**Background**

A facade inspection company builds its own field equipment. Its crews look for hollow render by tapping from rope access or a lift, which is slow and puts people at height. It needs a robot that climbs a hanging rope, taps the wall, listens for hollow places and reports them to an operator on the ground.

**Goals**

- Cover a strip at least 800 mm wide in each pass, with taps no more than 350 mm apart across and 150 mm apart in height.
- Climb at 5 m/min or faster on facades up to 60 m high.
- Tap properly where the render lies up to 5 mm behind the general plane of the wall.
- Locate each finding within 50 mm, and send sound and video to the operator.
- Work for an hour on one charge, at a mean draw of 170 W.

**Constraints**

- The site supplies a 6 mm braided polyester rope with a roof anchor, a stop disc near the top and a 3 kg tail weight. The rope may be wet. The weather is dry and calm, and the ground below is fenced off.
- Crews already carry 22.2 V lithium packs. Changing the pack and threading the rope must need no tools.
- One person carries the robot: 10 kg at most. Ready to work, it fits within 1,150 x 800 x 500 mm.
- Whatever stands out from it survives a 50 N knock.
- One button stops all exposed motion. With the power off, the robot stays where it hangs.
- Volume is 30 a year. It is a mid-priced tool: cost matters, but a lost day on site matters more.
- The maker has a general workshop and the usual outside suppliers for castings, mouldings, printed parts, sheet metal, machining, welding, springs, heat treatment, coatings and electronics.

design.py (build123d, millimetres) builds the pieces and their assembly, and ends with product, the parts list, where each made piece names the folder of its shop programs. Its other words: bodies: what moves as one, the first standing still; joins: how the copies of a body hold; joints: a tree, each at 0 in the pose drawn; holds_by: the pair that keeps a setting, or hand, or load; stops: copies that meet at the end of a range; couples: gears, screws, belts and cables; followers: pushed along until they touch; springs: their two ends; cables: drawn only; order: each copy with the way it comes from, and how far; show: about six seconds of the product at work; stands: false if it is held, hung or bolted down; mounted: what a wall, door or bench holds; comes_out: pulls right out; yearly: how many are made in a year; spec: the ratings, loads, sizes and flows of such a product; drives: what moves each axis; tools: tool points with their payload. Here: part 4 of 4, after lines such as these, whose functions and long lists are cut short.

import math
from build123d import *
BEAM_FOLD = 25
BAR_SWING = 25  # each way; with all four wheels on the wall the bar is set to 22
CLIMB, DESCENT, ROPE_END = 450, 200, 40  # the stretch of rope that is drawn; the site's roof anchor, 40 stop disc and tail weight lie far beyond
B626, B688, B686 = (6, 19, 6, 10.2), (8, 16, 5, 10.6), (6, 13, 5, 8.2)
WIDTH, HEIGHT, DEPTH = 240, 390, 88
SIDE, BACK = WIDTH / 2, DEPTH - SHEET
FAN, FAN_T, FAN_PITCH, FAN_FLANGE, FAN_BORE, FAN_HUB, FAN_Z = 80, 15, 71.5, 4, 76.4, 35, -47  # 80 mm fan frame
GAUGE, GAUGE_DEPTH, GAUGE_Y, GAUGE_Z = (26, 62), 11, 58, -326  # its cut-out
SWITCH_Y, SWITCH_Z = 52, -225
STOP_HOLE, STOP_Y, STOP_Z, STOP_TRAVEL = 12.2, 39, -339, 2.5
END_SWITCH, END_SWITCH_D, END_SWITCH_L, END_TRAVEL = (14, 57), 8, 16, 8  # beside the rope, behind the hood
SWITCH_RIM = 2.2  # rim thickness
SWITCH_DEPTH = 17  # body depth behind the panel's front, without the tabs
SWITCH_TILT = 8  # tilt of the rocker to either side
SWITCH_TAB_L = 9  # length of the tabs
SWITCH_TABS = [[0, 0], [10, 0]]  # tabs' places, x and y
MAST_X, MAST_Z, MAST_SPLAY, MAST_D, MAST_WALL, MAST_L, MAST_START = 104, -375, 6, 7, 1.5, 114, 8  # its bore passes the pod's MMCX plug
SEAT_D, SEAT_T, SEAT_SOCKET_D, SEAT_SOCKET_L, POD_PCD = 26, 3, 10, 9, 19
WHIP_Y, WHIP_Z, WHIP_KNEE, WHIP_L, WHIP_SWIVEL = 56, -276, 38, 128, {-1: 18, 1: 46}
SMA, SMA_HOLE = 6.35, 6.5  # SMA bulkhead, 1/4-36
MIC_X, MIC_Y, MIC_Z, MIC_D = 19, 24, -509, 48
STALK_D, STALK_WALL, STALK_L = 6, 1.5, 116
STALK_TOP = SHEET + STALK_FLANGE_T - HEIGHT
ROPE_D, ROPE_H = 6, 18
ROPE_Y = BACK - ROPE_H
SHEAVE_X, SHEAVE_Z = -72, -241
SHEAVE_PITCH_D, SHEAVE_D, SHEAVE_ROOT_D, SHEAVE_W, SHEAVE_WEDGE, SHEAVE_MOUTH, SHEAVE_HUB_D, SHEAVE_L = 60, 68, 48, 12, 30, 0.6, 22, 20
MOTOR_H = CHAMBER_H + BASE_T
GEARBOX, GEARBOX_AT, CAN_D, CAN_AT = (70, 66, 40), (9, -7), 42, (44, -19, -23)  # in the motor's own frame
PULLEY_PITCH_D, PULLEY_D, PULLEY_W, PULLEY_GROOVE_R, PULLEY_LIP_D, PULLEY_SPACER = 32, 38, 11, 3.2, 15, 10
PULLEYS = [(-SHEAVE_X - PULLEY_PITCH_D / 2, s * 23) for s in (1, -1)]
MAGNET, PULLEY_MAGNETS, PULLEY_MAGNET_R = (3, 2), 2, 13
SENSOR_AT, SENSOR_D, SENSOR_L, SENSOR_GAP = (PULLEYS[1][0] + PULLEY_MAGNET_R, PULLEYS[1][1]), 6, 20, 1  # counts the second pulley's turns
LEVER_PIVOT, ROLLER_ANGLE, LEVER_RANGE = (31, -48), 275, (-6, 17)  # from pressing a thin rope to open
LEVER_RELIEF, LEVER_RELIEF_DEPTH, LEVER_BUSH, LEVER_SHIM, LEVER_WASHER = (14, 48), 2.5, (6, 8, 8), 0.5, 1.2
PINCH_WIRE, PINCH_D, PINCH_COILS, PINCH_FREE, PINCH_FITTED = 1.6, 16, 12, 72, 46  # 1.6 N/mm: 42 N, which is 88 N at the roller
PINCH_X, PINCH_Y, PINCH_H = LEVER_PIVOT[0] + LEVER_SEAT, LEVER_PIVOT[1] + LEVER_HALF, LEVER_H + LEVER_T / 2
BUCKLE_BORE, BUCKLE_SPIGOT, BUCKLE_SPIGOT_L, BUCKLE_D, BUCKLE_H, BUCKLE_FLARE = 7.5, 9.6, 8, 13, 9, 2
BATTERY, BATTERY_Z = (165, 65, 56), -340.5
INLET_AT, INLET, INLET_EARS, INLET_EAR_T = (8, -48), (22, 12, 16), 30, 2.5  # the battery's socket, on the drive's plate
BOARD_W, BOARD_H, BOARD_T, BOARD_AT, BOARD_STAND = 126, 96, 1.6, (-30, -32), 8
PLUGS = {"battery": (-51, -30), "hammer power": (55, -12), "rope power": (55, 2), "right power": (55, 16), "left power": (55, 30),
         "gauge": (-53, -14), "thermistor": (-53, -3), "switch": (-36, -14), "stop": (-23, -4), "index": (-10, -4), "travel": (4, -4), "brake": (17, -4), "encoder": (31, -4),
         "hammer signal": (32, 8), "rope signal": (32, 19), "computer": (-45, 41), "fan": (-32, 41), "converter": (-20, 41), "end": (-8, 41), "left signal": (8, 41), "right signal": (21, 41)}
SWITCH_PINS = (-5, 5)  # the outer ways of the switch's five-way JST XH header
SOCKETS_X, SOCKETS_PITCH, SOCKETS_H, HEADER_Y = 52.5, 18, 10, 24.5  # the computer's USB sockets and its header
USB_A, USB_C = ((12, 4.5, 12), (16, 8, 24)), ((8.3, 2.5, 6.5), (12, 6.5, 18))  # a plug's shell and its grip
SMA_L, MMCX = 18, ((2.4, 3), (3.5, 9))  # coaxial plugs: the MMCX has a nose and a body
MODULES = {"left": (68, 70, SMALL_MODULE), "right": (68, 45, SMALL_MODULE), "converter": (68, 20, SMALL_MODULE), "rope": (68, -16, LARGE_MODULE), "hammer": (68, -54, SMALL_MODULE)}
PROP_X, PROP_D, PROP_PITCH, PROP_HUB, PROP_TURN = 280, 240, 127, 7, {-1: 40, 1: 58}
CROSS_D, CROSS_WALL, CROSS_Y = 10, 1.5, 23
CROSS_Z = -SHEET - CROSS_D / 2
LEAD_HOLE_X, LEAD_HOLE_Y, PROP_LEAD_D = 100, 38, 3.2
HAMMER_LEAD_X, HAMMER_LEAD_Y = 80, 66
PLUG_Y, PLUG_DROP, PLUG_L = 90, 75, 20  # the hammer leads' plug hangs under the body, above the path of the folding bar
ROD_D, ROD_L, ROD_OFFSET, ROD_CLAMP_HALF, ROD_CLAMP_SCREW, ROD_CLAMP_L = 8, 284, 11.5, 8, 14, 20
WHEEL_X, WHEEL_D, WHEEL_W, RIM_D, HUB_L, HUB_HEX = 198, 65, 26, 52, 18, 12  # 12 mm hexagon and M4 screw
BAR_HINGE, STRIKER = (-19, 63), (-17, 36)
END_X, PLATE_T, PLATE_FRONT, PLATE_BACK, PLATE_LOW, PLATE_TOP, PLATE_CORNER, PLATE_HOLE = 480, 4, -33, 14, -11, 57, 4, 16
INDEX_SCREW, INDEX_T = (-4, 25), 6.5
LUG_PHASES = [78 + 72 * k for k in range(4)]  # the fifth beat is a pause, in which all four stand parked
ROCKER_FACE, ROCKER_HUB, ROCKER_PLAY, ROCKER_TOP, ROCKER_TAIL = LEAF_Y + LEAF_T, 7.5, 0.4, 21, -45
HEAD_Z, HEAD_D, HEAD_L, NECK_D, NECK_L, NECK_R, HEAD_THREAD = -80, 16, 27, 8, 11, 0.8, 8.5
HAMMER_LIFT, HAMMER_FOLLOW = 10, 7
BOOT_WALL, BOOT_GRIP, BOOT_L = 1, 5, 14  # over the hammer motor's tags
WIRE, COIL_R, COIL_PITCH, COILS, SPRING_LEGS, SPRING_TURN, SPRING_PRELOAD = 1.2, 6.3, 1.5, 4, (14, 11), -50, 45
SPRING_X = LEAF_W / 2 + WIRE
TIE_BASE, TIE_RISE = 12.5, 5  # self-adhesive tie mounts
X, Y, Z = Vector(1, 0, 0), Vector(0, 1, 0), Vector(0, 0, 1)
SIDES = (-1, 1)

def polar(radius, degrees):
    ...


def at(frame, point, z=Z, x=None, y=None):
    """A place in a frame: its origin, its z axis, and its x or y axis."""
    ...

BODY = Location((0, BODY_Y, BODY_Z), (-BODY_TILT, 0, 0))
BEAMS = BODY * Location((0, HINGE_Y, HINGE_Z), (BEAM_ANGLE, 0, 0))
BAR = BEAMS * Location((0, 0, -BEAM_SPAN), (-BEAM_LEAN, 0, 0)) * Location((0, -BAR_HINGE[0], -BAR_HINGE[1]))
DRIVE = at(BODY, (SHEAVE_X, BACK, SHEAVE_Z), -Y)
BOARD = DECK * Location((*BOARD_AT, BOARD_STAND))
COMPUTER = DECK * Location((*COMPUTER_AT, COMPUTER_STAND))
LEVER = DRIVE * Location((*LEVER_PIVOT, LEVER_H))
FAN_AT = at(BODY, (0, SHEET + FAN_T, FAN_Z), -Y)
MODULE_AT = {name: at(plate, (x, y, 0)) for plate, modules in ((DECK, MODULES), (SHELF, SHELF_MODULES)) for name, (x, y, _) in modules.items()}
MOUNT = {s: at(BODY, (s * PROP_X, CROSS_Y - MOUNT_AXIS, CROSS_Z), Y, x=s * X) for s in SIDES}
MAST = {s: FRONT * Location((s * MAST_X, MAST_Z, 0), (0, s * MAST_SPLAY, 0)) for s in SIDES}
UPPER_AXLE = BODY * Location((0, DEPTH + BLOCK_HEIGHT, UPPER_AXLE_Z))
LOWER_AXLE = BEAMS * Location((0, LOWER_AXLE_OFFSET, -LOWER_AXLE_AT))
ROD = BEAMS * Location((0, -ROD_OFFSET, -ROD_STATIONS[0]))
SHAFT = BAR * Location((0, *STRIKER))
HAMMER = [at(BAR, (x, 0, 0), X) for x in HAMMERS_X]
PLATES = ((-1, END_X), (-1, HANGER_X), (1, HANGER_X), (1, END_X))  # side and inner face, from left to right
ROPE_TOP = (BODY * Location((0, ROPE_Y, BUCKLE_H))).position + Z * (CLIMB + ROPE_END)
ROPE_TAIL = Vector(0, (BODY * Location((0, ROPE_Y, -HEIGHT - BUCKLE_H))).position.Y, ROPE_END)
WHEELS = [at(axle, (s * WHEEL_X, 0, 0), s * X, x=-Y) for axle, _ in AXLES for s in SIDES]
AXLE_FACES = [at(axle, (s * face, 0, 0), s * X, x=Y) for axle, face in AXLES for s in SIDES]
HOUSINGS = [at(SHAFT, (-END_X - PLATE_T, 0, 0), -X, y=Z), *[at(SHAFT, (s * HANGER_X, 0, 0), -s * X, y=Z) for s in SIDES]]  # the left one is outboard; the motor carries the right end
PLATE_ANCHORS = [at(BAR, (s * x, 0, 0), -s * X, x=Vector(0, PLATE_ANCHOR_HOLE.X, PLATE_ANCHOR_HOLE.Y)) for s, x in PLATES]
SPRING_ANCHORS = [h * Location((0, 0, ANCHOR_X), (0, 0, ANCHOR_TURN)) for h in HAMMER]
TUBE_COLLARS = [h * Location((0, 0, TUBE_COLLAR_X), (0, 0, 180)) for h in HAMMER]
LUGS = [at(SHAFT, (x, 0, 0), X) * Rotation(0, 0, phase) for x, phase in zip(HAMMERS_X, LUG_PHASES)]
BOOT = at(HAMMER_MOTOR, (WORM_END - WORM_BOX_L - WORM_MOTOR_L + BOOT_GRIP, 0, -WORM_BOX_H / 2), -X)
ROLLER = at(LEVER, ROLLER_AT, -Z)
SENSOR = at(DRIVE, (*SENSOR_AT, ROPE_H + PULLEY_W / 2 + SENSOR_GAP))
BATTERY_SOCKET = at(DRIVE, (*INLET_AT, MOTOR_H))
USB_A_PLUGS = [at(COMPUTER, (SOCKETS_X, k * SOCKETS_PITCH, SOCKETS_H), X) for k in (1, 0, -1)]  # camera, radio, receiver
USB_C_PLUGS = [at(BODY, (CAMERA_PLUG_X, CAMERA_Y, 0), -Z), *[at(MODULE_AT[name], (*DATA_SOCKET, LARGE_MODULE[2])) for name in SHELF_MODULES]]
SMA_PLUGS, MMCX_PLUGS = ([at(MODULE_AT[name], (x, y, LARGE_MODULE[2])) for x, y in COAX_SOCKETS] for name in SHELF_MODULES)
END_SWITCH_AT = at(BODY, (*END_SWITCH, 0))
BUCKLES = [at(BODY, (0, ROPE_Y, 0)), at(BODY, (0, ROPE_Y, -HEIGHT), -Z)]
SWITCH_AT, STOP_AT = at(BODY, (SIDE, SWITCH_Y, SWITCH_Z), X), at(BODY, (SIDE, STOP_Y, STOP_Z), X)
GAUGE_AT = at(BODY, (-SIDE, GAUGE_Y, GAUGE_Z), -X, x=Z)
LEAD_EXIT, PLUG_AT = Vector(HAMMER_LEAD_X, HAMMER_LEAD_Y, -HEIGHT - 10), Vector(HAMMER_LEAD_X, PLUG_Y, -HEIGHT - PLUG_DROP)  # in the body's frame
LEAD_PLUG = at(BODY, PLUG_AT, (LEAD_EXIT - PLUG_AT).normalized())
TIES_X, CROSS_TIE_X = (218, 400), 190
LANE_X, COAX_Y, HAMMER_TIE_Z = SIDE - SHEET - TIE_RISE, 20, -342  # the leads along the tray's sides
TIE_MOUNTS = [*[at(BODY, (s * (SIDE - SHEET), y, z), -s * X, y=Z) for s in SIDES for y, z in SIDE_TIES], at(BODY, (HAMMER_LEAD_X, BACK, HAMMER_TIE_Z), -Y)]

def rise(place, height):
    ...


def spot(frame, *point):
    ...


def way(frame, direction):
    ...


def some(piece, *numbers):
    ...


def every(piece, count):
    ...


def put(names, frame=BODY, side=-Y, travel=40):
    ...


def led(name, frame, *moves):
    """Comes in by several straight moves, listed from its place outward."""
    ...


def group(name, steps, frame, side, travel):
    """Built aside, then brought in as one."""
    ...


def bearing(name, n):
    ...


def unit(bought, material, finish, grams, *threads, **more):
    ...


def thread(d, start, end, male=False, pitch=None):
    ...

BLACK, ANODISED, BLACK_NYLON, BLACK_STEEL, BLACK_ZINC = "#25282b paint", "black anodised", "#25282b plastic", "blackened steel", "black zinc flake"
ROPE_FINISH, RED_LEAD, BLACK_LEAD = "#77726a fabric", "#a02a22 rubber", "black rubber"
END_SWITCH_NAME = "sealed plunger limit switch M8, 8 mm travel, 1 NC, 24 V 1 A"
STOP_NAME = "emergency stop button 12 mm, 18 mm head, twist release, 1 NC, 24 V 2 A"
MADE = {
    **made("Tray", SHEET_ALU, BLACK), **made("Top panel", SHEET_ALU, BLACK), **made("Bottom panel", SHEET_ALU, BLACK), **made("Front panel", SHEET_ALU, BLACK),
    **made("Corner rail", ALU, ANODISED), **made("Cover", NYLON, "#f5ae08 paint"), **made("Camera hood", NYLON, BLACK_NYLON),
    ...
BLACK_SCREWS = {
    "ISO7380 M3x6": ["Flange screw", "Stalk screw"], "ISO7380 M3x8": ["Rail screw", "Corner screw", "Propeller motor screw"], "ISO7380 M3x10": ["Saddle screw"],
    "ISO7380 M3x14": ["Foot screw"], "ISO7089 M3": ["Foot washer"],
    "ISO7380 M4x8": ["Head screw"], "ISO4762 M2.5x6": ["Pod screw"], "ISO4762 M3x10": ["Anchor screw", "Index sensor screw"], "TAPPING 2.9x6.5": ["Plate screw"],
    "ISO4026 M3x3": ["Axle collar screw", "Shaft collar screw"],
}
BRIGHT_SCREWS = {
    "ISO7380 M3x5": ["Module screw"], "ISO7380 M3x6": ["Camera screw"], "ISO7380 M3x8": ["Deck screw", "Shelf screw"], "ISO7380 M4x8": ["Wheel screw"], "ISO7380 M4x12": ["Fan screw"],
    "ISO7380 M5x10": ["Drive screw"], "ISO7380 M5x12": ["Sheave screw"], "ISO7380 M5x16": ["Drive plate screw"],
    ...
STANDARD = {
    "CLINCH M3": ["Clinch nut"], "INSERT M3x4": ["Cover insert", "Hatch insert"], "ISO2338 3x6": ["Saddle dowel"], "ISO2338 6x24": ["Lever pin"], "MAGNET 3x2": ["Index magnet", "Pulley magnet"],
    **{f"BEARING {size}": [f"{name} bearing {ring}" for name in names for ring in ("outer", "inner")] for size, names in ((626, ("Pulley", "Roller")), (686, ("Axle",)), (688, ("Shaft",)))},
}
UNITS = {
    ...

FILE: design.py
    "Stop button body": unit(STOP_NAME, "pa6", "black plastic", 5, thread(12, (0, 0, 0), (0, 0, -10), True, 0.75)),
    "Stop button head": unit(STOP_NAME, "pa6", "#8e1c20 plastic", 2),
    "Stop button nut": unit("panel nut M12 x 0.75", "brass", "nickel", 1.5, thread(12, (0, 0, 0), (0, 0, 3), pitch=0.75)),
    "End switch body": unit(END_SWITCH_NAME, "brass", "nickel", 6, thread(END_SWITCH_D, (0, 0, 0), (0, 0, -END_SWITCH_L), True, 0.75)),
    "End switch plunger": unit(END_SWITCH_NAME, "stainless steel", BLACK_STEEL, 2),
    "End switch nut": unit("panel nut M8 x 0.75", "brass", "nickel", 0.8, thread(END_SWITCH_D, (0, 0, 0), (0, 0, 2.5), pitch=0.75)),
    "Battery socket": unit("XT90 socket with two signal pins and mounting ears, 45 A", "PA6", "#f0b030 plastic", 8),
    "Battery plug": unit("XT90 plug with two signal pins, 45 A", "PA6", "#f0b030 plastic", 8),
    "USB-A plug": unit("USB-A plug, moulded on its lead", "PVC", "black plastic", 5),
    "USB-C plug": unit("USB-C plug, moulded on its lead", "PVC", "black plastic", 2.5),
    "SMA plug": unit("SMA plug, crimped on its lead", "brass", "gold", 3, thread(SMA, (0, 0, 2), (0, 0, 7), pitch=0.706)),
    "MMCX plug": unit("MMCX plug, crimped on its lead", "brass", "gold", 0.6),
    "Lead plug": unit("XT30 plug and socket with three signal pins, 15 A", "PA6", "#f0b030 plastic", 2),
}


# ---- Order of assembly
def drive_steps():
    lever = [put("Pinch lever-1"), put(["Lever bush-1", "Lever pin-1"], DRIVE, -Z), *[put(part, DRIVE, -Z) for part in ("Roller shim-1", bearing("Roller", 1), "Roller screw-1")]]
    steps = [put("Drive bottom plate-1"), put(every("Drive standoff", 4), DRIVE, -Z), put(every("Drive plate screw", 4), DRIVE, Z),
             put(["Rope motor-1", "Rope motor shaft-1"], DRIVE, Z), put(every("Rope motor screw", 4), DRIVE, -Z), put("Sheave key-1", DRIVE, X, 5),
             *[put(part, DRIVE, -Z) for part in ("Sheave-1", "Sheave washer-1", "Sheave screw-1")],
             led("Rope separator-1", DRIVE, X * 12, -Z * 40), put(every("Separator screw", 2), DRIVE, -Z), put("Lever shim-1", DRIVE, -Z),
             {"group": "lever", "steps": lever}, led("@lever", DRIVE, -Y * 1.5, -Z * 40), put("Lever washer-1", DRIVE, -Z), put("Lever screw-1", DRIVE, -Z), put(every("Pulley spacer", 2), DRIVE, -Z)]
    for n, magnets in ((1, []), (2, [put(every("Pulley magnet", PULLEY_MAGNETS), DRIVE, Z)])):
        steps += group(f"pulley {n}", [put(f"Guide pulley-{n}"), put(bearing("Pulley", n), DRIVE, Z), put(f"Pulley circlip-{n}", DRIVE, Z), *magnets], DRIVE, -Z, 40)
    return steps + [put(every("Pulley screw", 2), DRIVE, -Z), put("Travel sensor-1", DRIVE, Z), put("Travel sensor nut-1", DRIVE, Z),
                    *group("shroud", [put("Rope shroud-1"), put(every("Hatch insert", 2), DRIVE, -Z)], DRIVE, -Z, 40), put("Pinch spring-1", DRIVE, -Z)]


def deck_steps():
    return [put("Deck-1"), put([*every("Propeller controller", 2), "Converter-1", "Rope motor driver-1", "Hammer motor driver-1"]), put(every("Module screw", 10)),
            put([*every("Board standoff", 4), *every("Computer standoff", 4)]), put(["Control board-1", "Computer-1"]), put([*every("Board screw", 4), *every("Computer screw", 4)])]


def beam_steps(n, s):
    bolts = (3 * n - 2, 3 * n - 1, 3 * n)
    steps = [put(f"Beam-{n}"), put(f"Rod clamp-{n}", BEAMS, Z, 100), put(f"Axle carrier-{n}", BEAMS, -Z, 70), put(bearing("Axle", n + 2), BEAMS, s * X)]
    for k, end in ((2 * n - 1, Z), (2 * n, -Z)):
        steps += [put(f"Beam eye-{k}", BEAMS, end), put(f"Eye bush-{k}", BEAMS, -s * X)]
    return steps + [put(some("Beam bolt", *bolts), BEAMS, -Y), put(some("Beam nut", *bolts), BEAMS, Y), put(f"Beam bolt-{n + 6}", BEAMS, s * X), put(f"Beam nut-{n + 6}", BEAMS, -s * X)]


def hammer_parts(n):
    return [f"Hammer rocker-{n}", f"First spring plate-{n}", f"Second spring plate-{n}", *some("Plate screw", *range(4 * n - 3, 4 * n + 1)), f"Hammer head-{n}", f"Dead weight-{n}", f"Head screw-{n}"]


def plate_steps(n, plate):
    inward = -PLATES[n - 1][0] * X
    if plate == "Motor plate-1":
        carried = [put(["Hammer gearbox-1", "Hammer motor-1", "Hammer motor tags-1", "Hammer motor shaft-1"], BAR, X), put(every("Hammer motor screw", 4), BAR, -X), put("Motor boot-1", BOOT, Z)]
    else:
        housing = HOUSINGS[n - 1]
        carried = [*group(f"housing {n}", [put(f"Bearing housing-{n}"), put(bearing("Shaft", n), housing, Z)], housing, Z, 40), put(some("Housing screw", 2 * n - 1, 2 * n), housing, Z)]
    return [put(plate), *carried, put(f"Tube anchor-{n}", BAR, inward), put(f"Anchor screw-{n}", BAR, -inward)]


def bar_steps():
    steps = [put("Carrier tube-1")]
    for n, s in ((2, -1), (3, 1)):
        steps += group(f"hanger {n - 1}", plate_steps(n, f"Hanger plate-{n - 1}"), BAR, s * X, 400)
    steps += [put("Shaft collar-2", BAR, X), put("Striking shaft-1", BAR, X, 1000)]
    for n, s in ((2, -1), (1, -1), (3, 1), (4, 1)):
        rocker, first, second, *screws, head, weight, head_screw = hammer_parts(n)
        hammer = [put(rocker), put([first, second], BAR), put(screws, BAR), put(weight, BAR, Y), put(head, BAR, Y), put(head_screw, BAR)]
        stack = [[put(f"Tube collar-{n}", BAR, s * X, 380)], group(f"hammer {n}", hammer, BAR, s * X, 380), [put(f"Hammer spring-{n}", BAR, s * X, 380)],
                 group(f"anchor {n}", [put(f"Tube anchor-{n + 4}"), put(f"Anchor screw-{n + 4}", BAR, X)], BAR, s * X, 380)]
        steps += [put(f"Lifting lug-{n}", BAR, s * X, 380), put(f"Lug pin-{n}", LUGS[n - 1], Y if 90 < LUG_PHASES[n - 1] < 270 else -Y, 18), *[step for part in stack[::s] for step in part],
                  put(f"Tube collar screw-{n}", TUBE_COLLARS[n - 1], X), put(f"Anchor set screw-{n + 4}", SPRING_ANCHORS[n - 1], -X)]
    steps += [*group("coupling", [put("Shaft coupling-1"), put("Index magnet-1", BAR, Y)], BAR, X, 40), put("Lug pin-5", BAR, Z, 18),
              *group("left end", plate_steps(1, "End plate-1"), BAR, -X, 40), *group("right end", plate_steps(4, "Motor plate-1"), BAR, X, 40)]
    return steps + [put("Shaft collar-1", BAR, -X), put(every("Shaft collar screw", 2), BAR), put("Motor shaft screw-1", BAR), put(every("Anchor set screw", 4), PLATE_ANCHORS[0], -X),
                    put("Index sensor-1", BAR, Y), put("Index sensor screw-1", BAR, -X, 15)]

def assembly_steps():
    top = [put("Top panel-1"), put(some("Clinch nut", 1, 2)), put(every("Roof grommet", 2), BODY, Z), put("Rope buckle-1", BODY, Z), put(some("Buckle screw", 1, 2), BODY, -Z),
           put(["End switch body-1", "End switch plunger-1"], BODY, Z), put("End switch nut-1", BODY, -Z),
           put("Camera-1", BODY, Z), put(every("Camera screw", 2), BODY, -Z), put("Camera hood-1", BODY, Z), put(every("Hood screw", 2), BODY, -Z)]
    bottom = [put("Bottom panel-1"), put(some("Clinch nut", 3, 4)), put("Grommet-1", BODY, -Z), put("Rope buckle-2", BODY, -Z), put(some("Buckle screw", 3, 4), BODY, Z),
              put("Stalk foot-1", BODY, Z), put(every("Stalk screw", 2), BODY, -Z)]
    front = [put("Front panel-1"), put(["Fan frame-1", "Fan rotor-1"], BODY, Y), put(some("Fan nut", 1, 2), BODY, -X), put(some("Fan nut", 3, 4), BODY, X), put(every("Fan screw", 4))]
    shelf = [put("Radio shelf-1"), put(["Radio-1", "Positioning receiver-1"]), put(some("Module screw", 11, 12, 13, 14))]
    steps = [put("Tray-1"), put(every("Axle block", 2), BODY, Y), put(every("Block screw", 4))]
    for n, s in zip((1, 2), SIDES):
        steps += [put(bearing("Axle", n), BODY, s * X), put(f"Hinge plate-{n}", BODY, s * X), put(some("Hinge plate screw", 2 * n - 1, 2 * n), BODY, -s * X),
                  *group(f"beam {n}", beam_steps(n, s), BODY, s * X, 40), put(f"Hinge pin-{n}", BODY, s * X), put(f"Hinge washer-{n}", BODY, -s * X), put(f"Hinge nut-{n}", BODY, -s * X),
                  put(f"Antenna socket-{n}", BODY, -s * X), put(f"Socket nut-{n}", BODY, s * X), put(f"Corner rail-{n}"), put(some("Rail screw", 3 * n - 2, 3 * n - 1, 3 * n), BODY, s * X)]
    steps += [put(every("Tie mount", 3), BODY, X, 15), put(some("Tie mount", 4, 5, 6), BODY, -X, 15), put("Tie mount-7"),
              put("Support rod-1", BODY, X, 300), put(every("Rod thumb screw", 2), BEAMS, -Y, 10),
              put(["Battery gauge-1", "Gauge window-1"], BODY, -X), put(["Main switch-1", "Switch rocker-1"], BODY, X), put(["Stop button body-1", "Stop button head-1"], BODY, X), put("Stop button nut-1", BODY, -X),
              {"group": "rope drive", "steps": drive_steps()}, led("@rope drive", BODY, X * 10, -Y * 120), put(every("Drive screw", 4), BODY, Y),
              put("Battery socket-1", travel=60), put(every("Battery socket screw", 2), travel=60),
              put(every("Shelf standoff", 4), travel=60), *group("radio shelf", shelf, BODY, -Y, 60), put(every("Shelf screw", 4)),
              put(every("Deck standoff", 4), travel=100), put(every("Deck screw", 4), BODY, Y), *group("electronics", deck_steps(), BODY, -Y, 100), put(some("Deck screw", 5, 6, 7, 8), travel=80),
              put("Battery cradle-1", travel=100), put(every("Cradle screw", 4), BODY, Y), put("Entry tube-1", BODY, Z, 200), put("Guide tube-1", BODY, -Z, 100),
              *group("top", top, BODY, Z, 40), *group("bottom", bottom, BODY, -Z, 40),
              put(every("Flange screw", 4), BODY, Y), put(some("Corner screw", 1, 2), BODY, Z), put(some("Corner screw", 3, 4), BODY, -Z),
              put("Cross tube-1", BODY, X, 420)]
    for n, s in zip((1, 2), SIDES):
        steps += [*group(f"saddle {n}", [put(f"Tube saddle-{n}"), put(f"Saddle dowel-{n}", BODY, -Z)], BODY, -Z, 12), put(some("Saddle screw", 2 * n - 1, 2 * n), BODY, Z)]
    for n, s in zip((1, 2), SIDES):
        thruster = [put(f"Motor mount-{n}"), put([f"Propeller motor {part}-{n}" for part in ("base", "windings", "bell")], BODY, Y), put(some("Propeller motor screw", *range(4 * n - 3, 4 * n + 1)))]
        steps += [*group(f"propeller unit {n}", thruster, BODY, s * X, 40), put(f"Mount bolt-{n}"), put(f"Mount nut-{n}", BODY, Y)]
    steps += [*group("hammer bar", bar_steps(), BEAMS, -Z, 60), put(every("Axle", 2), BODY, X, 400)]
    for n, s in zip((1, 2), SIDES):
        steps += [put(f"Bar clamp bolt-{n}", BODY, s * X), put(f"Bar clamp nut-{n}", BODY, -s * X)]
    for n, (wheel, face) in enumerate(zip(WHEELS, AXLE_FACES), 1):
        steps += [put(f"Axle collar-{n}", wheel, Z, 90), put(f"Axle collar screw-{n}", face, X), put(f"Wheel hub-{n}", wheel, Z), put(f"Hub screw-{n}", wheel, X),
                  put([f"Wheel rim-{n}", f"Tyre-{n}"], wheel, Z), put(f"Wheel screw-{n}", wheel, Z)]
    steps += [put("Stalk-1", BODY, -Z), put("Microphone-1", BODY, -Z), put(["Left mast foot-1", "Right mast foot-1"]), put(every("Foot washer", 4)), put(every("Foot screw", 4))]
    for n, s in zip((1, 2), SIDES):
        pod = [put(f"Antenna pod-{n}"), put(f"Pod seat-{n}", MAST[s], -Z), put(some("Pod screw", 3 * n - 2, 3 * n - 1, 3 * n), MAST[s], -Z), put(f"Mast-{n}", MAST[s], -Z)]
        steps += [*group(f"mast {n}", pod, MAST[s], Z, 40), put(f"Whip antenna-{n}", BODY, s * X)]
    return steps + [led("USB-C plug-1", BODY, -Z * 20, -Y * 60), put(every("USB-A plug", 3), BODY, X, 15), put([*some("USB-C plug", 2, 3), *every("SMA plug", 2), *every("MMCX plug", 2)]),  # all leads go in while the covers are off
                    put("Battery-1", travel=80), {"put": [*every("Battery strap", 2), *every("Cable tie", 3), "White cable tie-1"], "in_place": "tied"}, put("Lead plug-1"), put("Battery plug-1"),
                    *group("yellow cover", [put("Cover-1"), put(every("Cover insert", 2), BODY, -Z)], BODY, -Y, 170), put(every("Cover thumb screw", 2), BODY, -Z),
                    *group("front", front, BODY, -Y, 40), put(every("Panel thumb screw", 2)),
                    {"put": every("Rope", 2), "in_place": "threaded"}, put("Rope hatch-1", BODY, Y), put(every("Hatch thumb screw", 2), BODY, Y),
                    put(["Left propeller-1", "Right propeller-1"], BODY, Y, 16), put(every("Propeller nut", 2), BODY, Y)]


def named(steps):
    return [name for step in steps for name in (named(step["steps"]) if "group" in step else step["put"]) if name[0] != "@"]


ORDER = assembly_steps()
MOVING = {
    "sheave": ["Sheave-1", "Sheave key-1", "Sheave washer-1", "Sheave screw-1", "Rope motor shaft-1"],
    **{f"{place} pulley": [f"Guide pulley-{n}", f"Pulley bearing outer-{n}", f"Pulley circlip-{n}", *every("Pulley magnet", magnets)] for n, place, magnets in ((1, "first", 0), (2, "second", PULLEY_MAGNETS))},
    "pinch lever": ["Pinch lever-1", "Lever bush-1", "Lever pin-1", "Roller shim-1", "Roller bearing inner-1", "Roller screw-1"], "pinch roller": ["Roller bearing outer-1"],
    **{f"{side.lower()} propeller": [f"{side} propeller-1", f"Propeller motor bell-{n}", f"Propeller nut-{n}"] for n, side in ((1, "Left"), (2, "Right"))},
    **{f"{place} axle": [f"Axle-{n}", *[c for piece in ("Axle bearing inner", "Axle collar", "Axle collar screw", "Wheel hub", "Hub screw", "Wheel rim", "Tyre", "Wheel screw") for c in some(piece, 2 * n - 1, 2 * n)]]
       for n, place in ((1, "upper"), (2, "lower"))},
    "fan": ["Fan rotor-1"], "switch rocker": ["Switch rocker-1"], "stop button": ["Stop button head-1"], "end switch": ["End switch plunger-1"], "support rod": ["Support rod-1"],
    "striking shaft": ["Striking shaft-1", "Hammer motor shaft-1", "Shaft coupling-1", "Motor shaft screw-1", "Index magnet-1", *every("Shaft collar", 2), *every("Shaft collar screw", 2),
                       *every("Lifting lug", 4), *every("Lug pin", 5), *every("Shaft bearing inner", 3)],
    **{f"hammer {n}": hammer_parts(n) for n in (1, 2, 3, 4)},
}


def rest_of(names):
    return [name for name in names if not any(name in body for body in MOVING.values())]


MOVING["beams"] = rest_of([*named(beam_steps(1, -1) + beam_steps(2, 1)), *every("Rod thumb screw", 2)])
MOVING["hammer bar"] = rest_of([*named(bar_steps()), *every("Bar clamp bolt", 2), *every("Bar clamp nut", 2), "White cable tie-1", "Cable tie-1"])
MOVING["rope"] = every("Rope", 2)


def hinge(name, on, frame, axis=Z, point=(0, 0, 0), **more):
    return {"name": name, "type": "hinge", "on": on, "moves": name, "at": spot(frame, *point), "axis": way(frame, axis), **more}


# ---- Rope and leads
def on(body, frame, *points):
    return [(body, Vector(spot(frame, *point))) for point in points]


def inside(*points):
    return on("body", BODY, *points)


def lead(d, finish, *ways):
    """A cable from corner to corner, bent to four diameters at each, or as wide as its legs allow."""
    corners = [corner for stretch in ways for corner in stretch]
    legs = [b - a for (_, a), (_, b) in zip(corners, corners[1:])]
    through = [(*corners[0], legs[0])]
    wanted = [0, *[4 * d * math.tan(math.radians(before.get_angle(after)) / 2) for before, after in zip(legs, legs[1:])], 0]
    room = [min(1, 0.98 * leg.length / (a + b + 1e-9)) for leg, a, b in zip(legs, wanted, wanted[1:])]
    for n, ((body, point), before, after) in enumerate(zip(corners[1:], legs, legs[1:])):
        cut = wanted[n + 1] * min(room[n], room[n + 1])
        through += [(body, point - before.normalized() * cut, before), (body, point + after.normalized() * cut, after)] if cut > 0.1 else [(body, point, before)]
    return {"d": d, "finish": finish, "through": [[body, list(point), list(heading.normalized())] for body, point, heading in (*through, (*corners[-1], legs[-1]))]}


def looped_lead(d, finish, falling, rising):
    """One cable that hangs in a free loop from the end of its falling stretch to the start of its rising one."""
    return {"d": d, "finish": finish, "through": [point for stretch in (falling, rising) for point in lead(d, finish, stretch)["through"]]}


def round_wheel(centre, diameter, start, end, steps):
    angles = [start + (end - start) * k / steps for k in range(steps + 1)]
    return [["body", spot(DRIVE, *(Vector(*centre, ROPE_H) + polar(diameter / 2, a))), way(DRIVE, polar(1, a + math.copysign(90, end - start)))] for a in angles]


def rope(*through):
    return {"d": ROPE_D, "finish": ROPE_FINISH, "through": list(through)}


PULLEY_REACH = math.hypot(*PULLEYS[0])
ROPE_LEAVES = math.degrees(math.atan2(PULLEYS[0][1], PULLEYS[0][0]) + math.acos((SHEAVE_PITCH_D + PULLEY_PITCH_D) / 2 / PULLEY_REACH))  # a wrap of 234 degrees
ROPE_IN, ROPE_OUT = [["body", spot(buckle, 0, 0, BUCKLE_H), list(-Z)] for buckle in BUCKLES]
ROPE = [rope(["rope", list(ROPE_TOP), list(-Z)], ROPE_IN),
        rope(ROPE_IN, ["body", spot(BODY, 0, ROPE_Y, -10), way(BODY, -Z)], *round_wheel(PULLEYS[0], PULLEY_PITCH_D, 0, ROPE_LEAVES - 180, 3),
             *round_wheel((0, 0), SHEAVE_PITCH_D, ROPE_LEAVES, 360 - ROPE_LEAVES, 8), *round_wheel(PULLEYS[1], PULLEY_PITCH_D, 180 - ROPE_LEAVES, 0, 3),
             ["body", spot(BODY, 0, ROPE_Y, 10 - HEIGHT), way(BODY, -Z)], ROPE_OUT, ["rope", list(ROPE_TAIL), list(-Z)])]


def terminal(frame, x, y, height, lane):
    """The way out of a socket that faces the cover, as far as a lane at that depth in the body."""
    local = (BODY.inverse() * frame * Location((x, y, height))).position
    return inside(local, (local.X, lane, local.Z))


def plug(name, lane, offset=0):
    return terminal(BOARD, PLUGS[name][0] + offset, PLUGS[name][1], BOARD_T, lane)


def module(name, x, y, lane):
    return terminal(MODULE_AT[name], x, y, MODULES[name][2][2], lane)


def tail(place, length, run):
    """The way out of a plug of that length, straight on for a run."""
    return on("body", place, (0, 0, length), (0, 0, length + run))


def propeller_lead(s, start):
    loop = 20 if s > 0 else 14
    return lead(PROP_LEAD_D, "#4a1618 rubber", start, inside((s * LANE_X, LEAD_HOLE_Y, -66), (s * LANE_X, LEAD_HOLE_Y, -32), (s * LEAD_HOLE_X, LEAD_HOLE_Y, -14), (s * LEAD_HOLE_X, LEAD_HOLE_Y, loop),
                                                   (s * 150, CROSS_Y, loop),
                                                   *[(s * (CROSS_TIE_X + x), CROSS_Y, CROSS_Z + CROSS_D / 2 + 1.6) for x in (-18, 22)], (s * (PROP_X - 22), CROSS_Y, 15), (s * (PROP_X - 6), CROSS_Y, -1)))


def bar_leads(upper, lower, k, start, end):
    """Down the body to the in-line plug, then in a service loop, which takes the bar's swing and the beams' fold, to the ties on the carrier tube; k is its side in the pair."""
    down = ((HAMMER_LEAD_Y, -300), (BACK - TIE_RISE, HAMMER_TIE_Z + 14), (BACK - TIE_RISE, HAMMER_TIE_Z - 14), (HAMMER_LEAD_Y, -376), (LEAD_EXIT.Y, LEAD_EXIT.Z))
    falling = on("body", LEAD_PLUG, (k, 0, -PLUG_L / 2), (1.5 * k, 0, -PLUG_L))
    rising = on("hammer bar", BAR, (220 + k, -36 - k, -20), (220 + k, -34 - k, -6 + k), (200 - k, -18, -6 + k), (200 - k, k, -6),
                (TIES_X[0] + 12, k, -6), (310, k, -11), (TIES_X[1] - 12, k, -6), (TIES_X[1] + 10, k, -6), (436, 11 + k, -14), (464, 11 + k, -14), *end)
    return [lead(2, upper, start, inside(*[(HAMMER_LEAD_X + k, depth, h) for depth, h in down]), on("body", LEAD_PLUG, (k, 0, PLUG_L / 2))), looped_lead(2, lower, falling, rising)]


def mast_lead(s, socket, *points):
    tied = [(s * LANE_X, COAX_Y, z) for z in (-335, -302)]
    return lead(2, BLACK_LEAD, on("body", MAST[s], (0, 0, MAST_START + MAST_L + SEAT_T), (0, 0, -16)), inside(*tied, *points), socket[::-1])


def whip_lead(s, socket, *points):
    return lead(2, BLACK_LEAD, inside((s * LANE_X, WHIP_Y - 4, WHIP_Z), (s * LANE_X, 28, WHIP_Z), *points), socket[::-1])


def battery_leads(d, finish, k):
    """From the pack to its plug, and from the socket up the left side to the board; k is the pole, or 0 for the thermistor."""
    x, z = SHEAVE_X + INLET_AT[0], SHEAVE_Z + INLET_AT[1]
    board = inside((-106 + 3.6 * k, 13 - 2 * k, -176 - 3 * k)) + plug("battery", 13 - 2 * k, 3.6 * k)[::-1] if k else inside((-106, 38, -139)) + plug("thermistor", 30)[::-1]
    return [lead(d, finish, inside((-31 - 4 * k, 30, BATTERY_TOP), (-31 - 4 * k, 30, z), (-31 - 4 * k, 4 * k - 4, z), (x + 6 * k, 4 * k - 4, z)), on("body", BATTERY_SOCKET, (6 * k, 0, 2 * INLET[2]))),
            lead(d, finish, inside((x - INLET[0] / 2, 38, z + 4 * k), (-106 + 3.6 * k, 38, z + 4 * k), (-106 + 3.6 * k, 38, -200)), board)]


BOOT_OUT = [(BAR.inverse() * rise(BOOT, z)).position for z in (BOOT_L + 12, BOOT_L - 1)]
BATTERY_TOP = BATTERY_Z + BATTERY[1] / 2
CAN_Y, CAN_TOP = BACK - MOTOR_H + CAN_AT[2], SHEAVE_Z - CAN_AT[1] + CAN_D / 2  # the rope motor's leads leave it upward
LEADS = [
    *battery_leads(3.5, BLACK_LEAD, -1), *battery_leads(3.5, RED_LEAD, 1), *battery_leads(2, "white rubber", 0),
    *[lead(2, RED_LEAD, on("body", SWITCH_AT, (x, y, -SWITCH_DEPTH - SWITCH_TAB_L), (x, y, -34)), inside((86, SWITCH_Y + x - 4, -208), (92, 26 + x, -194), (86, 7 + x / 4, -176)),
           plug("switch", 7 + x / 4, pin)[::-1]) for (x, y), pin in zip(SWITCH_TABS, SWITCH_PINS)],
    lead(2.5, "yellow rubber", inside((SIDE - 20, STOP_Y, STOP_Z + 5.5), (SIDE - 20, STOP_Y, -248), (LANE_X, COAX_Y, -230), (LANE_X, COAX_Y, -200), (96, 12, -186)), plug("stop", 12)[::-1]),
    lead(2.5, BLACK_LEAD, on("body", GAUGE_AT, (-16, 0, -GAUGE_DEPTH), (-16, 0, -27)), inside((-93, 34, -330), (-106, 29, -304), (-106, 29, -230), (-115, 29, -205), (-115, 26, -156)), plug("gauge", 22)[::-1]),
    lead(2, BLACK_LEAD, on("body", FAN_AT, (-24, -FAN / 2, 2), (-24, -FAN / 2 - 16, 2)), plug("fan", 18)[::-1]),
    lead(2.5, RED_LEAD, plug("converter", 26), inside((-20, 26, -85)), module("converter", -14, -6, 26)[::-1]),
    lead(2.5, RED_LEAD, module("converter", -14, 6, 29), terminal(COMPUTER, 20, HEADER_Y, 10, 29)[::-1]),
    lead(2, "grey rubber", plug("computer", 30), terminal(COMPUTER, -14, HEADER_Y, 10, 30)[::-1]),
    lead(2, "grey rubber", plug("end", 33), inside((-10, 33, -88), (14, 52, -84), (14, 52, -32), (*END_SWITCH, -23), (*END_SWITCH, -END_SWITCH_L))),
    lead(3.2, RED_LEAD, plug("left power", 21), inside((44, 21, -96)), module("left", -6, -6, 21)[::-1]),
    lead(3.2, RED_LEAD, plug("right power", 16), inside((60, 16, -104)), module("right", 6, -6, 16)[::-1]),
    lead(3.2, RED_LEAD, plug("rope power", 22), module("rope", -14, -8, 22)[::-1]),
    lead(2.5, RED_LEAD, plug("hammer power", 25), module("hammer", -13, 5, 25)[::-1]),
    lead(2, "grey rubber", plug("left signal", 22), inside((30, 24, -56)), module("left", -15, 0, 24)[::-1]),
    lead(2, "grey rubber", plug("right signal", 34), inside((40, 34, -82)), module("right", -15, -7, 34)[::-1]),
    lead(2, "grey rubber", plug("rope signal", 10), module("rope", -8, 8, 10)[::-1]),
    lead(2, "grey rubber", plug("hammer signal", 10), module("hammer", -2, 5, 10)[::-1]),
    propeller_lead(-1, module("left", 6, 6, 23) + inside((20, 23, -24), (-70, 24, -24), (-86, 28, -66))), propeller_lead(1, module("right", 15, 4, 21)),
    lead(3.2, RED_LEAD, module("rope", 8, -14, CAN_Y), inside((34, CAN_Y, -180), (34, CAN_Y, CAN_TOP))),
    lead(2, RED_LEAD, inside((52, CAN_Y, CAN_TOP - 1), (52, CAN_Y, -190), (30, 17, -176)), plug("brake", 17)[::-1]),
    lead(2.5, "grey rubber", inside((70, CAN_Y, CAN_TOP - 4), (70, CAN_Y, -188), (44, 20, -170)), plug("encoder", 20)[::-1]),
    lead(1.6, "grey rubber", tail(SENSOR, SENSOR_L, 6), inside((90, 35.5, -262), (90, 35.5, -238), (84, 14.5, -192), (30, 14.5, -184)), plug("travel", 14.5)[::-1]),
    *bar_leads("#c8782a rubber", RED_LEAD, 1, module("hammer", 14, -4, 33) + inside((82, 33, -186), (81, HAMMER_LEAD_Y, -240)), [(484, STRIKER[0], BOOT_OUT[0].Z), *BOOT_OUT]),
    *bar_leads(BLACK_LEAD, BLACK_LEAD, -1, plug("index", 20) + inside((-20, 20, -190), (10, 38, -193), (74, 42, -193), (79, HAMMER_LEAD_Y, -240)),
               [(END_X - 3, -12, -16), (END_X - 3, -13, 8), (END_X - 3, INDEX_SCREW[0], 15), (END_X - 3, INDEX_SCREW[0], INDEX_SCREW[1] - 3.5)]),
    lead(2.2, BLACK_LEAD, tail(USB_C_PLUGS[0], USB_C[1][2], 9), inside((42, 28, -27)), tail(USB_A_PLUGS[0], USB_A[1][2], 23)[::-1]),
    lead(2.2, "blue rubber", tail(USB_C_PLUGS[1], USB_C[1][2], 16), inside((80, -20, -236), (96, 8, -208), (102, 14, -170), (102, 30, -72), (60, 38, -47)), tail(USB_A_PLUGS[1], USB_A[1][2], 14)[::-1]),
    lead(2.2, "blue rubber", tail(USB_C_PLUGS[2], USB_C[1][2], 13), inside((86, -17, -238), (100, 8, -212), (105, 16, -170), (105, 30, -100), (90, 38, -72)), tail(USB_A_PLUGS[2], USB_A[1][2], 14)[::-1]),
    lead(1.4, "grey rubber", inside((MIC_X, MIC_Y, STALK_TOP - STALK_L), (MIC_X, MIC_Y, -377), (-92, MIC_Y, -378), (-92, MIC_Y, -330), (-102, MIC_Y, -300), (-104, MIC_Y, -256),
                                    (-LANE_X, COAX_Y, -230), (-LANE_X, COAX_Y, -110)), terminal(COMPUTER, -26, 0, BOARD_T, COAX_Y)[::-1]),
    whip_lead(-1, tail(SMA_PLUGS[0], SMA_L, 9), (-92, -13, -268)), whip_lead(1, tail(SMA_PLUGS[1], SMA_L, 9), (96, -13, -272)),
    mast_lead(-1, tail(MMCX_PLUGS[0], MMCX[1][1], 14), (-94, -12, -280), (30, -9, -275)), mast_lead(1, tail(MMCX_PLUGS[1], MMCX[1][1], 10), (100, -2, -284)),
]

CLIMB_RATIO = -math.radians(SHEAVE_PITCH_D / 2)  # mm of rope paid out a degree
SHOW_CLIMB = 170
KNOCK = 50  # newtons, on whatever stands out


def working(climbed, turns):
    """The robot so far up its rope, with the striking shaft so many turns on."""
    rolled, guided = -math.degrees(climbed / (WHEEL_D / 2)), -math.degrees(climbed / (PULLEY_PITCH_D / 2))
    return {"sheave": -climbed / CLIMB_RATIO, "first pulley": guided, "second pulley": guided, "pinch roller": guided * PULLEY_PITCH_D / B626[1], "upper axle": rolled, "lower axle": rolled, "striking shaft": 360 * turns,
            "left propeller": 1800 * (turns + 1), "right propeller": -1800 * (turns + 1), "fan": 1080 * (turns + 1)}


# Screws that turn or take the blows: screw, seat, screws a seat, screws in all.
# Every other screw in metal without a lock nut or patch gets the same locker, unlisted
LOCKED = [("Wheel screw", "Wheel hub", 1, 4), ("Hub screw", "Wheel hub", 1, 4), ("Head screw", "Hammer head", 1, 4), ("Propeller motor screw", "Propeller motor base", 4, 8),
          ("Sheave screw", "Rope motor shaft", 1, 1), ("Pulley screw", "Drive bottom plate", 2, 2), ("Lever screw", "Drive bottom plate", 1, 1), ("Roller screw", "Pinch lever", 1, 1)]

product = {
    "name": "Rope-climbing facade tapping robot",
    "yearly": 30,
    "pieces": {**MADE, **UNITS, **{name: {"bought": size} for size, names in STANDARD.items() for name in names},
               **{name: {"bought": size, "finish": finish} for screws, finish in ((BLACK_SCREWS, BLACK_ZINC), (BRIGHT_SCREWS, "zinc steel")) for size, names in screws.items() for name in names}},
    "bodies": {"rope": MOVING["rope"], "body": rest_of(named(ORDER)), **MOVING},
    "joins": [
        *[[f"Clinch nut-{n}", "Top panel-1" if n < 3 else "Bottom panel-1", "press"] for n in (1, 2, 3, 4)],
        *[[grommet, "Top panel-1", "snap"] for grommet in every("Roof grommet", 2)], ["Grommet-1", "Bottom panel-1", "snap"], ["Motor boot-1", "Hammer motor-1", "glue"],
        *[[f"{name} insert-{n}", seat, "press"] for name, seat in (("Cover", "Cover-1"), ("Hatch", "Rope shroud-1")) for n in (1, 2)],  # knurled and melted in
        ["Battery gauge-1", "Tray-1", "snap"], ["Main switch-1", "Tray-1", "snap"], ["Gauge window-1", "Battery gauge-1", "glue"],  # the window comes bonded in
        ["Mast-1", "Left mast foot-1", "glue"], ["Mast-2", "Right mast foot-1", "glue"], *[[f"Mast-{n}", f"Pod seat-{n}", "glue"] for n in (1, 2)],
        ["Stalk-1", "Stalk foot-1", "glue"], ["Stalk-1", "Microphone-1", "glue"], ["Index magnet-1", "Shaft coupling-1", "glue"],
        *[[magnet, "Guide pulley-2", "glue"] for magnet in every("Pulley magnet", PULLEY_MAGNETS)],
        ["Rope shroud-1", "Drive bottom plate-1", "glue"],  # with sealant
        ["Lever bush-1", "Pinch lever-1", "press"], ["Lever pin-1", "Pinch lever-1", "press"], *[[f"Saddle dowel-{n}", f"Tube saddle-{n}", "press"] for n in (1, 2)],
        *[[usb, "Computer-1", "press"] for usb in every("USB-A plug", 3)], *[[coax, "Positioning receiver-1", "press"] for coax in every("MMCX plug", 2)], ["Battery plug-1", "Battery socket-1", "press"],
        *[[usb, socket, "press"] for usb, socket in zip(every("USB-C plug", 3), ("Camera-1", "Radio-1", "Positioning receiver-1"))],  # plugs hold by their contact springs
        *[[f"Pulley bearing outer-{n}", f"Guide pulley-{n}", "press"] for n in (1, 2)],
        *[[f"Axle bearing outer-{n}", seat, "press"] for n, seat in enumerate(every("Axle block", 2) + every("Axle carrier", 2), 1)],
        *[[f"{a}-{n}", f"{b}-{n}", "press"] for n in (1, 2, 3, 4) for a, b in (("Eye bush", "Beam eye"), ("Lug pin", "Lifting lug"))],  # bushes and spring pins come oversize and are drawn as fitted
        *[[pin, "Striking shaft-1", "press"] for pin in every("Lug pin", 5)], ["Lug pin-5", "Shaft coupling-1", "press"],
        *[[f"Shaft bearing outer-{n}", f"Bearing housing-{n}", "press"] for n in (1, 2, 3)],
        *[[mount, "Tray-1", "glue"] for mount in every("Tie mount", len(TIE_MOUNTS))], *[[f"Pulley circlip-{n}", f"Guide pulley-{n}", "snap"] for n in (1, 2)],
        *[[f"{screw}-{n}", f"{seat}-{(n - 1) // each + 1}", "glue"] for screw, seat, each, count in LOCKED for n in range(1, count + 1)],  # medium thread locker
        *[[saddle, "Cross tube-1", "clamp"] for saddle in every("Tube saddle", 2)],
        *[[strap, held, "tie"] for strap in every("Battery strap", 2) for held in ("Battery-1", "Battery cradle-1")],
        ["White cable tie-1", "Carrier tube-1", "tie"], *[[f"Cable tie-{n}", "Carrier tube-1" if n == 1 else "Cross tube-1", "tie"] for n in (1, 2, 3)],
    ],
    "joints": [
        {"name": "climb", "type": "cord", "on": "rope", "moves": "body", "at": list(ROPE_TOP), "axis": [0, 0, -1], "range": [-CLIMB, DESCENT]},  # it runs the rope's whole length
        hinge("sheave", "body", DRIVE, point=(0, 0, ROPE_H)),
        *[hinge(f"{place} pulley", "body", DRIVE, point=(*centre, ROPE_H)) for place, centre in zip(("first", "second"), PULLEYS)],
        hinge("pinch lever", "body", LEVER, range=list(LEVER_RANGE), holds_by="load"),  # as drawn, its spring holds the roller on the rope
        hinge("pinch roller", "pinch lever", at(ROLLER, (0, 0, LEVER_SHIM + B626[2] / 2), -Z)),
        hinge("left propeller", "body", MOUNT[-1]), hinge("right propeller", "body", MOUNT[1]), hinge("fan", "body", FAN_AT),
        hinge("upper axle", "body", UPPER_AXLE, X),
        hinge("beams", "body", BEAMS, X, range=[-BEAM_FOLD, 0], after={"support rod": ROD_L + 20}, holds_by=["Support rod-1", "Tray-1"]),
        {"name": "support rod", "type": "slide", "on": "beams", "moves": "support rod", "at": spot(ROD), "axis": list(X), "range": [0, ROD_L + 20], "comes_out": True,
         "holds_by": ["Rod thumb screw-1", "Support rod-1"]},
        hinge("lower axle", "beams", LOWER_AXLE, X),
        hinge("hammer bar", "beams", BAR, X, (0, *BAR_HINGE), range=[-BAR_SWING, BAR_SWING], holds_by=["Hanger plate-1", "Beam eye-2"]),
        hinge("striking shaft", "hammer bar", SHAFT, X),
        *[hinge(f"hammer {n}", "hammer bar", h, range=[-HAMMER_LIFT, HAMMER_FOLLOW]) for n, h in enumerate(HAMMER, 1)],
        hinge("switch rocker", "body", SWITCH_AT, Y, (0, 0, SWITCH_RIM / 2), range=[0, 2 * SWITCH_TILT]),
        {"name": "stop button", "type": "slide", "on": "body", "moves": "stop button", "at": spot(STOP_AT), "axis": list(-X), "range": [0, STOP_TRAVEL]},
        {"name": "end switch", "type": "slide", "on": "body", "moves": "end switch", "at": spot(END_SWITCH_AT), "axis": way(BODY, -Z), "range": [0, END_TRAVEL]},
    ],
    "stops": [*[{"joint": "beams", "at": end, "between": ["Beam eye-1", "Hinge plate-1"]} for end in (-BEAM_FOLD, 0)],
              *[{"joint": "pinch lever", "at": end, "between": ["Lever pin-1", "Drive bottom plate-1"]} for end in LEVER_RANGE],
              *[{"joint": "hammer bar", "at": s * BAR_SWING, "between": ["Hanger plate-1", "Beam eye-2"]} for s in SIDES]],
    # The roller pinches the rope into the 30 degree wedge with 88 N, 212 degrees round from where the load comes on. Wet, at a friction of 0.1, the pinch holds 34 N and
    #   the wrap makes that 142 N with no pull on the tail, for a robot of 89 N; dry, at 0.2, it is over 1000 N. The 3 kg tail weight adds 110 N wet, and keeps the robot from swinging.
    #   The controller stops the sheave when the second pulley no longer keeps step with the encoder, when the motor passes 4 N m, and when the end switch meets the rope's stop disc.
    "couples": [{"follows": "climb", "drive": "sheave", "ratio": CLIMB_RATIO, "drum": "Sheave-1"}],  # the rope runs through by friction and is not wound up
    "followers": [{"joint": f"hammer {n}", "between": [f"First spring plate-{n}", f"Lifting lug-{n}"], "toward": 1} for n in (1, 2, 3, 4)],
    "springs": [{"copy": "Pinch spring-1", "from": ["pinch lever", spot(DRIVE, PINCH_X, PINCH_Y, PINCH_H)], "to": ["body", spot(DRIVE, PINCH_X, PINCH_Y + PINCH_FITTED, PINCH_H)]},
                *[{"copy": f"Hammer spring-{n}", "from": [f"hammer {n}", spot(h, *(polar(COIL_R, SPRING_TURN) + polar(SPRING_LEGS[0], SPRING_TURN - 90) + Z * SPRING_X))],
                   "to": ["hammer bar", spot(h, *(polar(COIL_R, SPRING_TURN) + polar(SPRING_LEGS[1], SPRING_TURN + 90) + Z * (SPRING_X + COILS * COIL_PITCH)))]} for n, h in enumerate(HAMMER, 1)]],

    "drives": [
        {"joint": "sheave", "by": ["Rope motor-1", "Rope motor shaft-1"], "rated": 8, "peak": 16, "speed": 180, "brake": True},  # the brake is inside the motor's case, and shuts without current
        *[{"joint": f"{side} propeller", "by": [f"Propeller motor base-{n}", f"Propeller motor bell-{n}"], "rated": 0.1, "peak": 0.15, "speed": 42000} for n, side in ((1, "left"), (2, "right"))],
        {"joint": "striking shaft", "by": ["Hammer gearbox-1", "Hammer motor shaft-1"], "rated": 0.28, "peak": 0.56, "speed": 290},  # 48 rpm at rated load; a lug asks 0.055 N m
        {"joint": "fan", "by": ["Fan frame-1", "Fan rotor-1"], "rated": 0.003, "peak": 0.005, "speed": 18000},
    ],
    # Rails: the battery gives 22.2 V through the XT90 plug beside it, which also carries its thermistor, to two fuses on the control board.
    #   Drives, 22.2 V, 21 A at their peak, fused at 30 A: through two 35 A relays in series. The first closes onto a 22 ohm precharge resistor, which the second then bridges.
    #     The stop button feeds both coils and the brake, so it cuts the drives twice and shuts the brake; the controller can break each, and tests both for a weld at each start.
    #   Auxiliary, 22.2 V 1.9 A, fused at 3 A straight from the battery, so that a blown drive fuse leaves the radio alive: through the main switch to gauge, fan, converter and stop button.
    #   Logic, 3.3 V 0.5 A, from the board's regulator, at the level of the computer's serial port: controller and tilt sensor on the board; rope encoder, travel sensor,
    #     index sensor, end switch and thermistor, each on its own plug. The controller trims the propellers by the tilt, to hold the hammers' distance from the wall.
    #   Computer, 5 V 5 A, from the converter: camera, radio and positioning receiver on its USB sockets, microphone on its sound input, a serial lead to the board.
    # Each driver has a power and a signal lead from the board: two 20 A controllers with three-core leads to the propeller motors (7.4 A each at 0.15 N m),
    #   a 13 A driver with a two-core lead to the rope motor (5.5 A peak), a 2 A driver to the hammer motor (0.65 A stalled) through the in-line plug. The brake (0.25 A) has its own output.
    # Coaxial leads join the whips to the radio, and the pods, through their masts, to the receiver.
    "cables": [*ROPE, *LEADS],
    "order": ORDER,
    "tools": [{"on": f"Hammer head-{n}", "at": spot(h, ROCKER_FACE + HEAD_L, HEAD_Z, 0), "payload_kg": 0} for n, h in enumerate(HAMMER, 1)],  # it carries only its own instruments
    "show": [{"move": {"hammer bar": -BAR_SWING}, "seconds": 0.5}, {"move": {"hammer bar": 0}, "seconds": 0.5},
             *[{"move": working(legs * SHOW_CLIMB, turns), "seconds": seconds, "steady": True} for legs, turns, seconds in ((0, 0, 0.5), (1, 1, 1.9), (2, 2, 1.9), (2, 3, 1.3))]],
    "stands": False,
    "mounted": MOVING["rope"],  # the roof holds the upper end; the lower one hangs free under the tail weight
    "spec": {"grams": 9100, "volts": 22.2, "watts": 170, "run_hours": 1,
             "loads": [{"joint": "sheave", "newton_metres": 8},
                       *[{"on": copy, "newtons": KNOCK, "way": way(BODY, side)} for copy, side in (("Antenna pod-1", X), ("Microphone-1", X), ("Motor mount-1", Y), ("End plate-1", -Y), ("Wheel hub-3", -Y))]]},
}
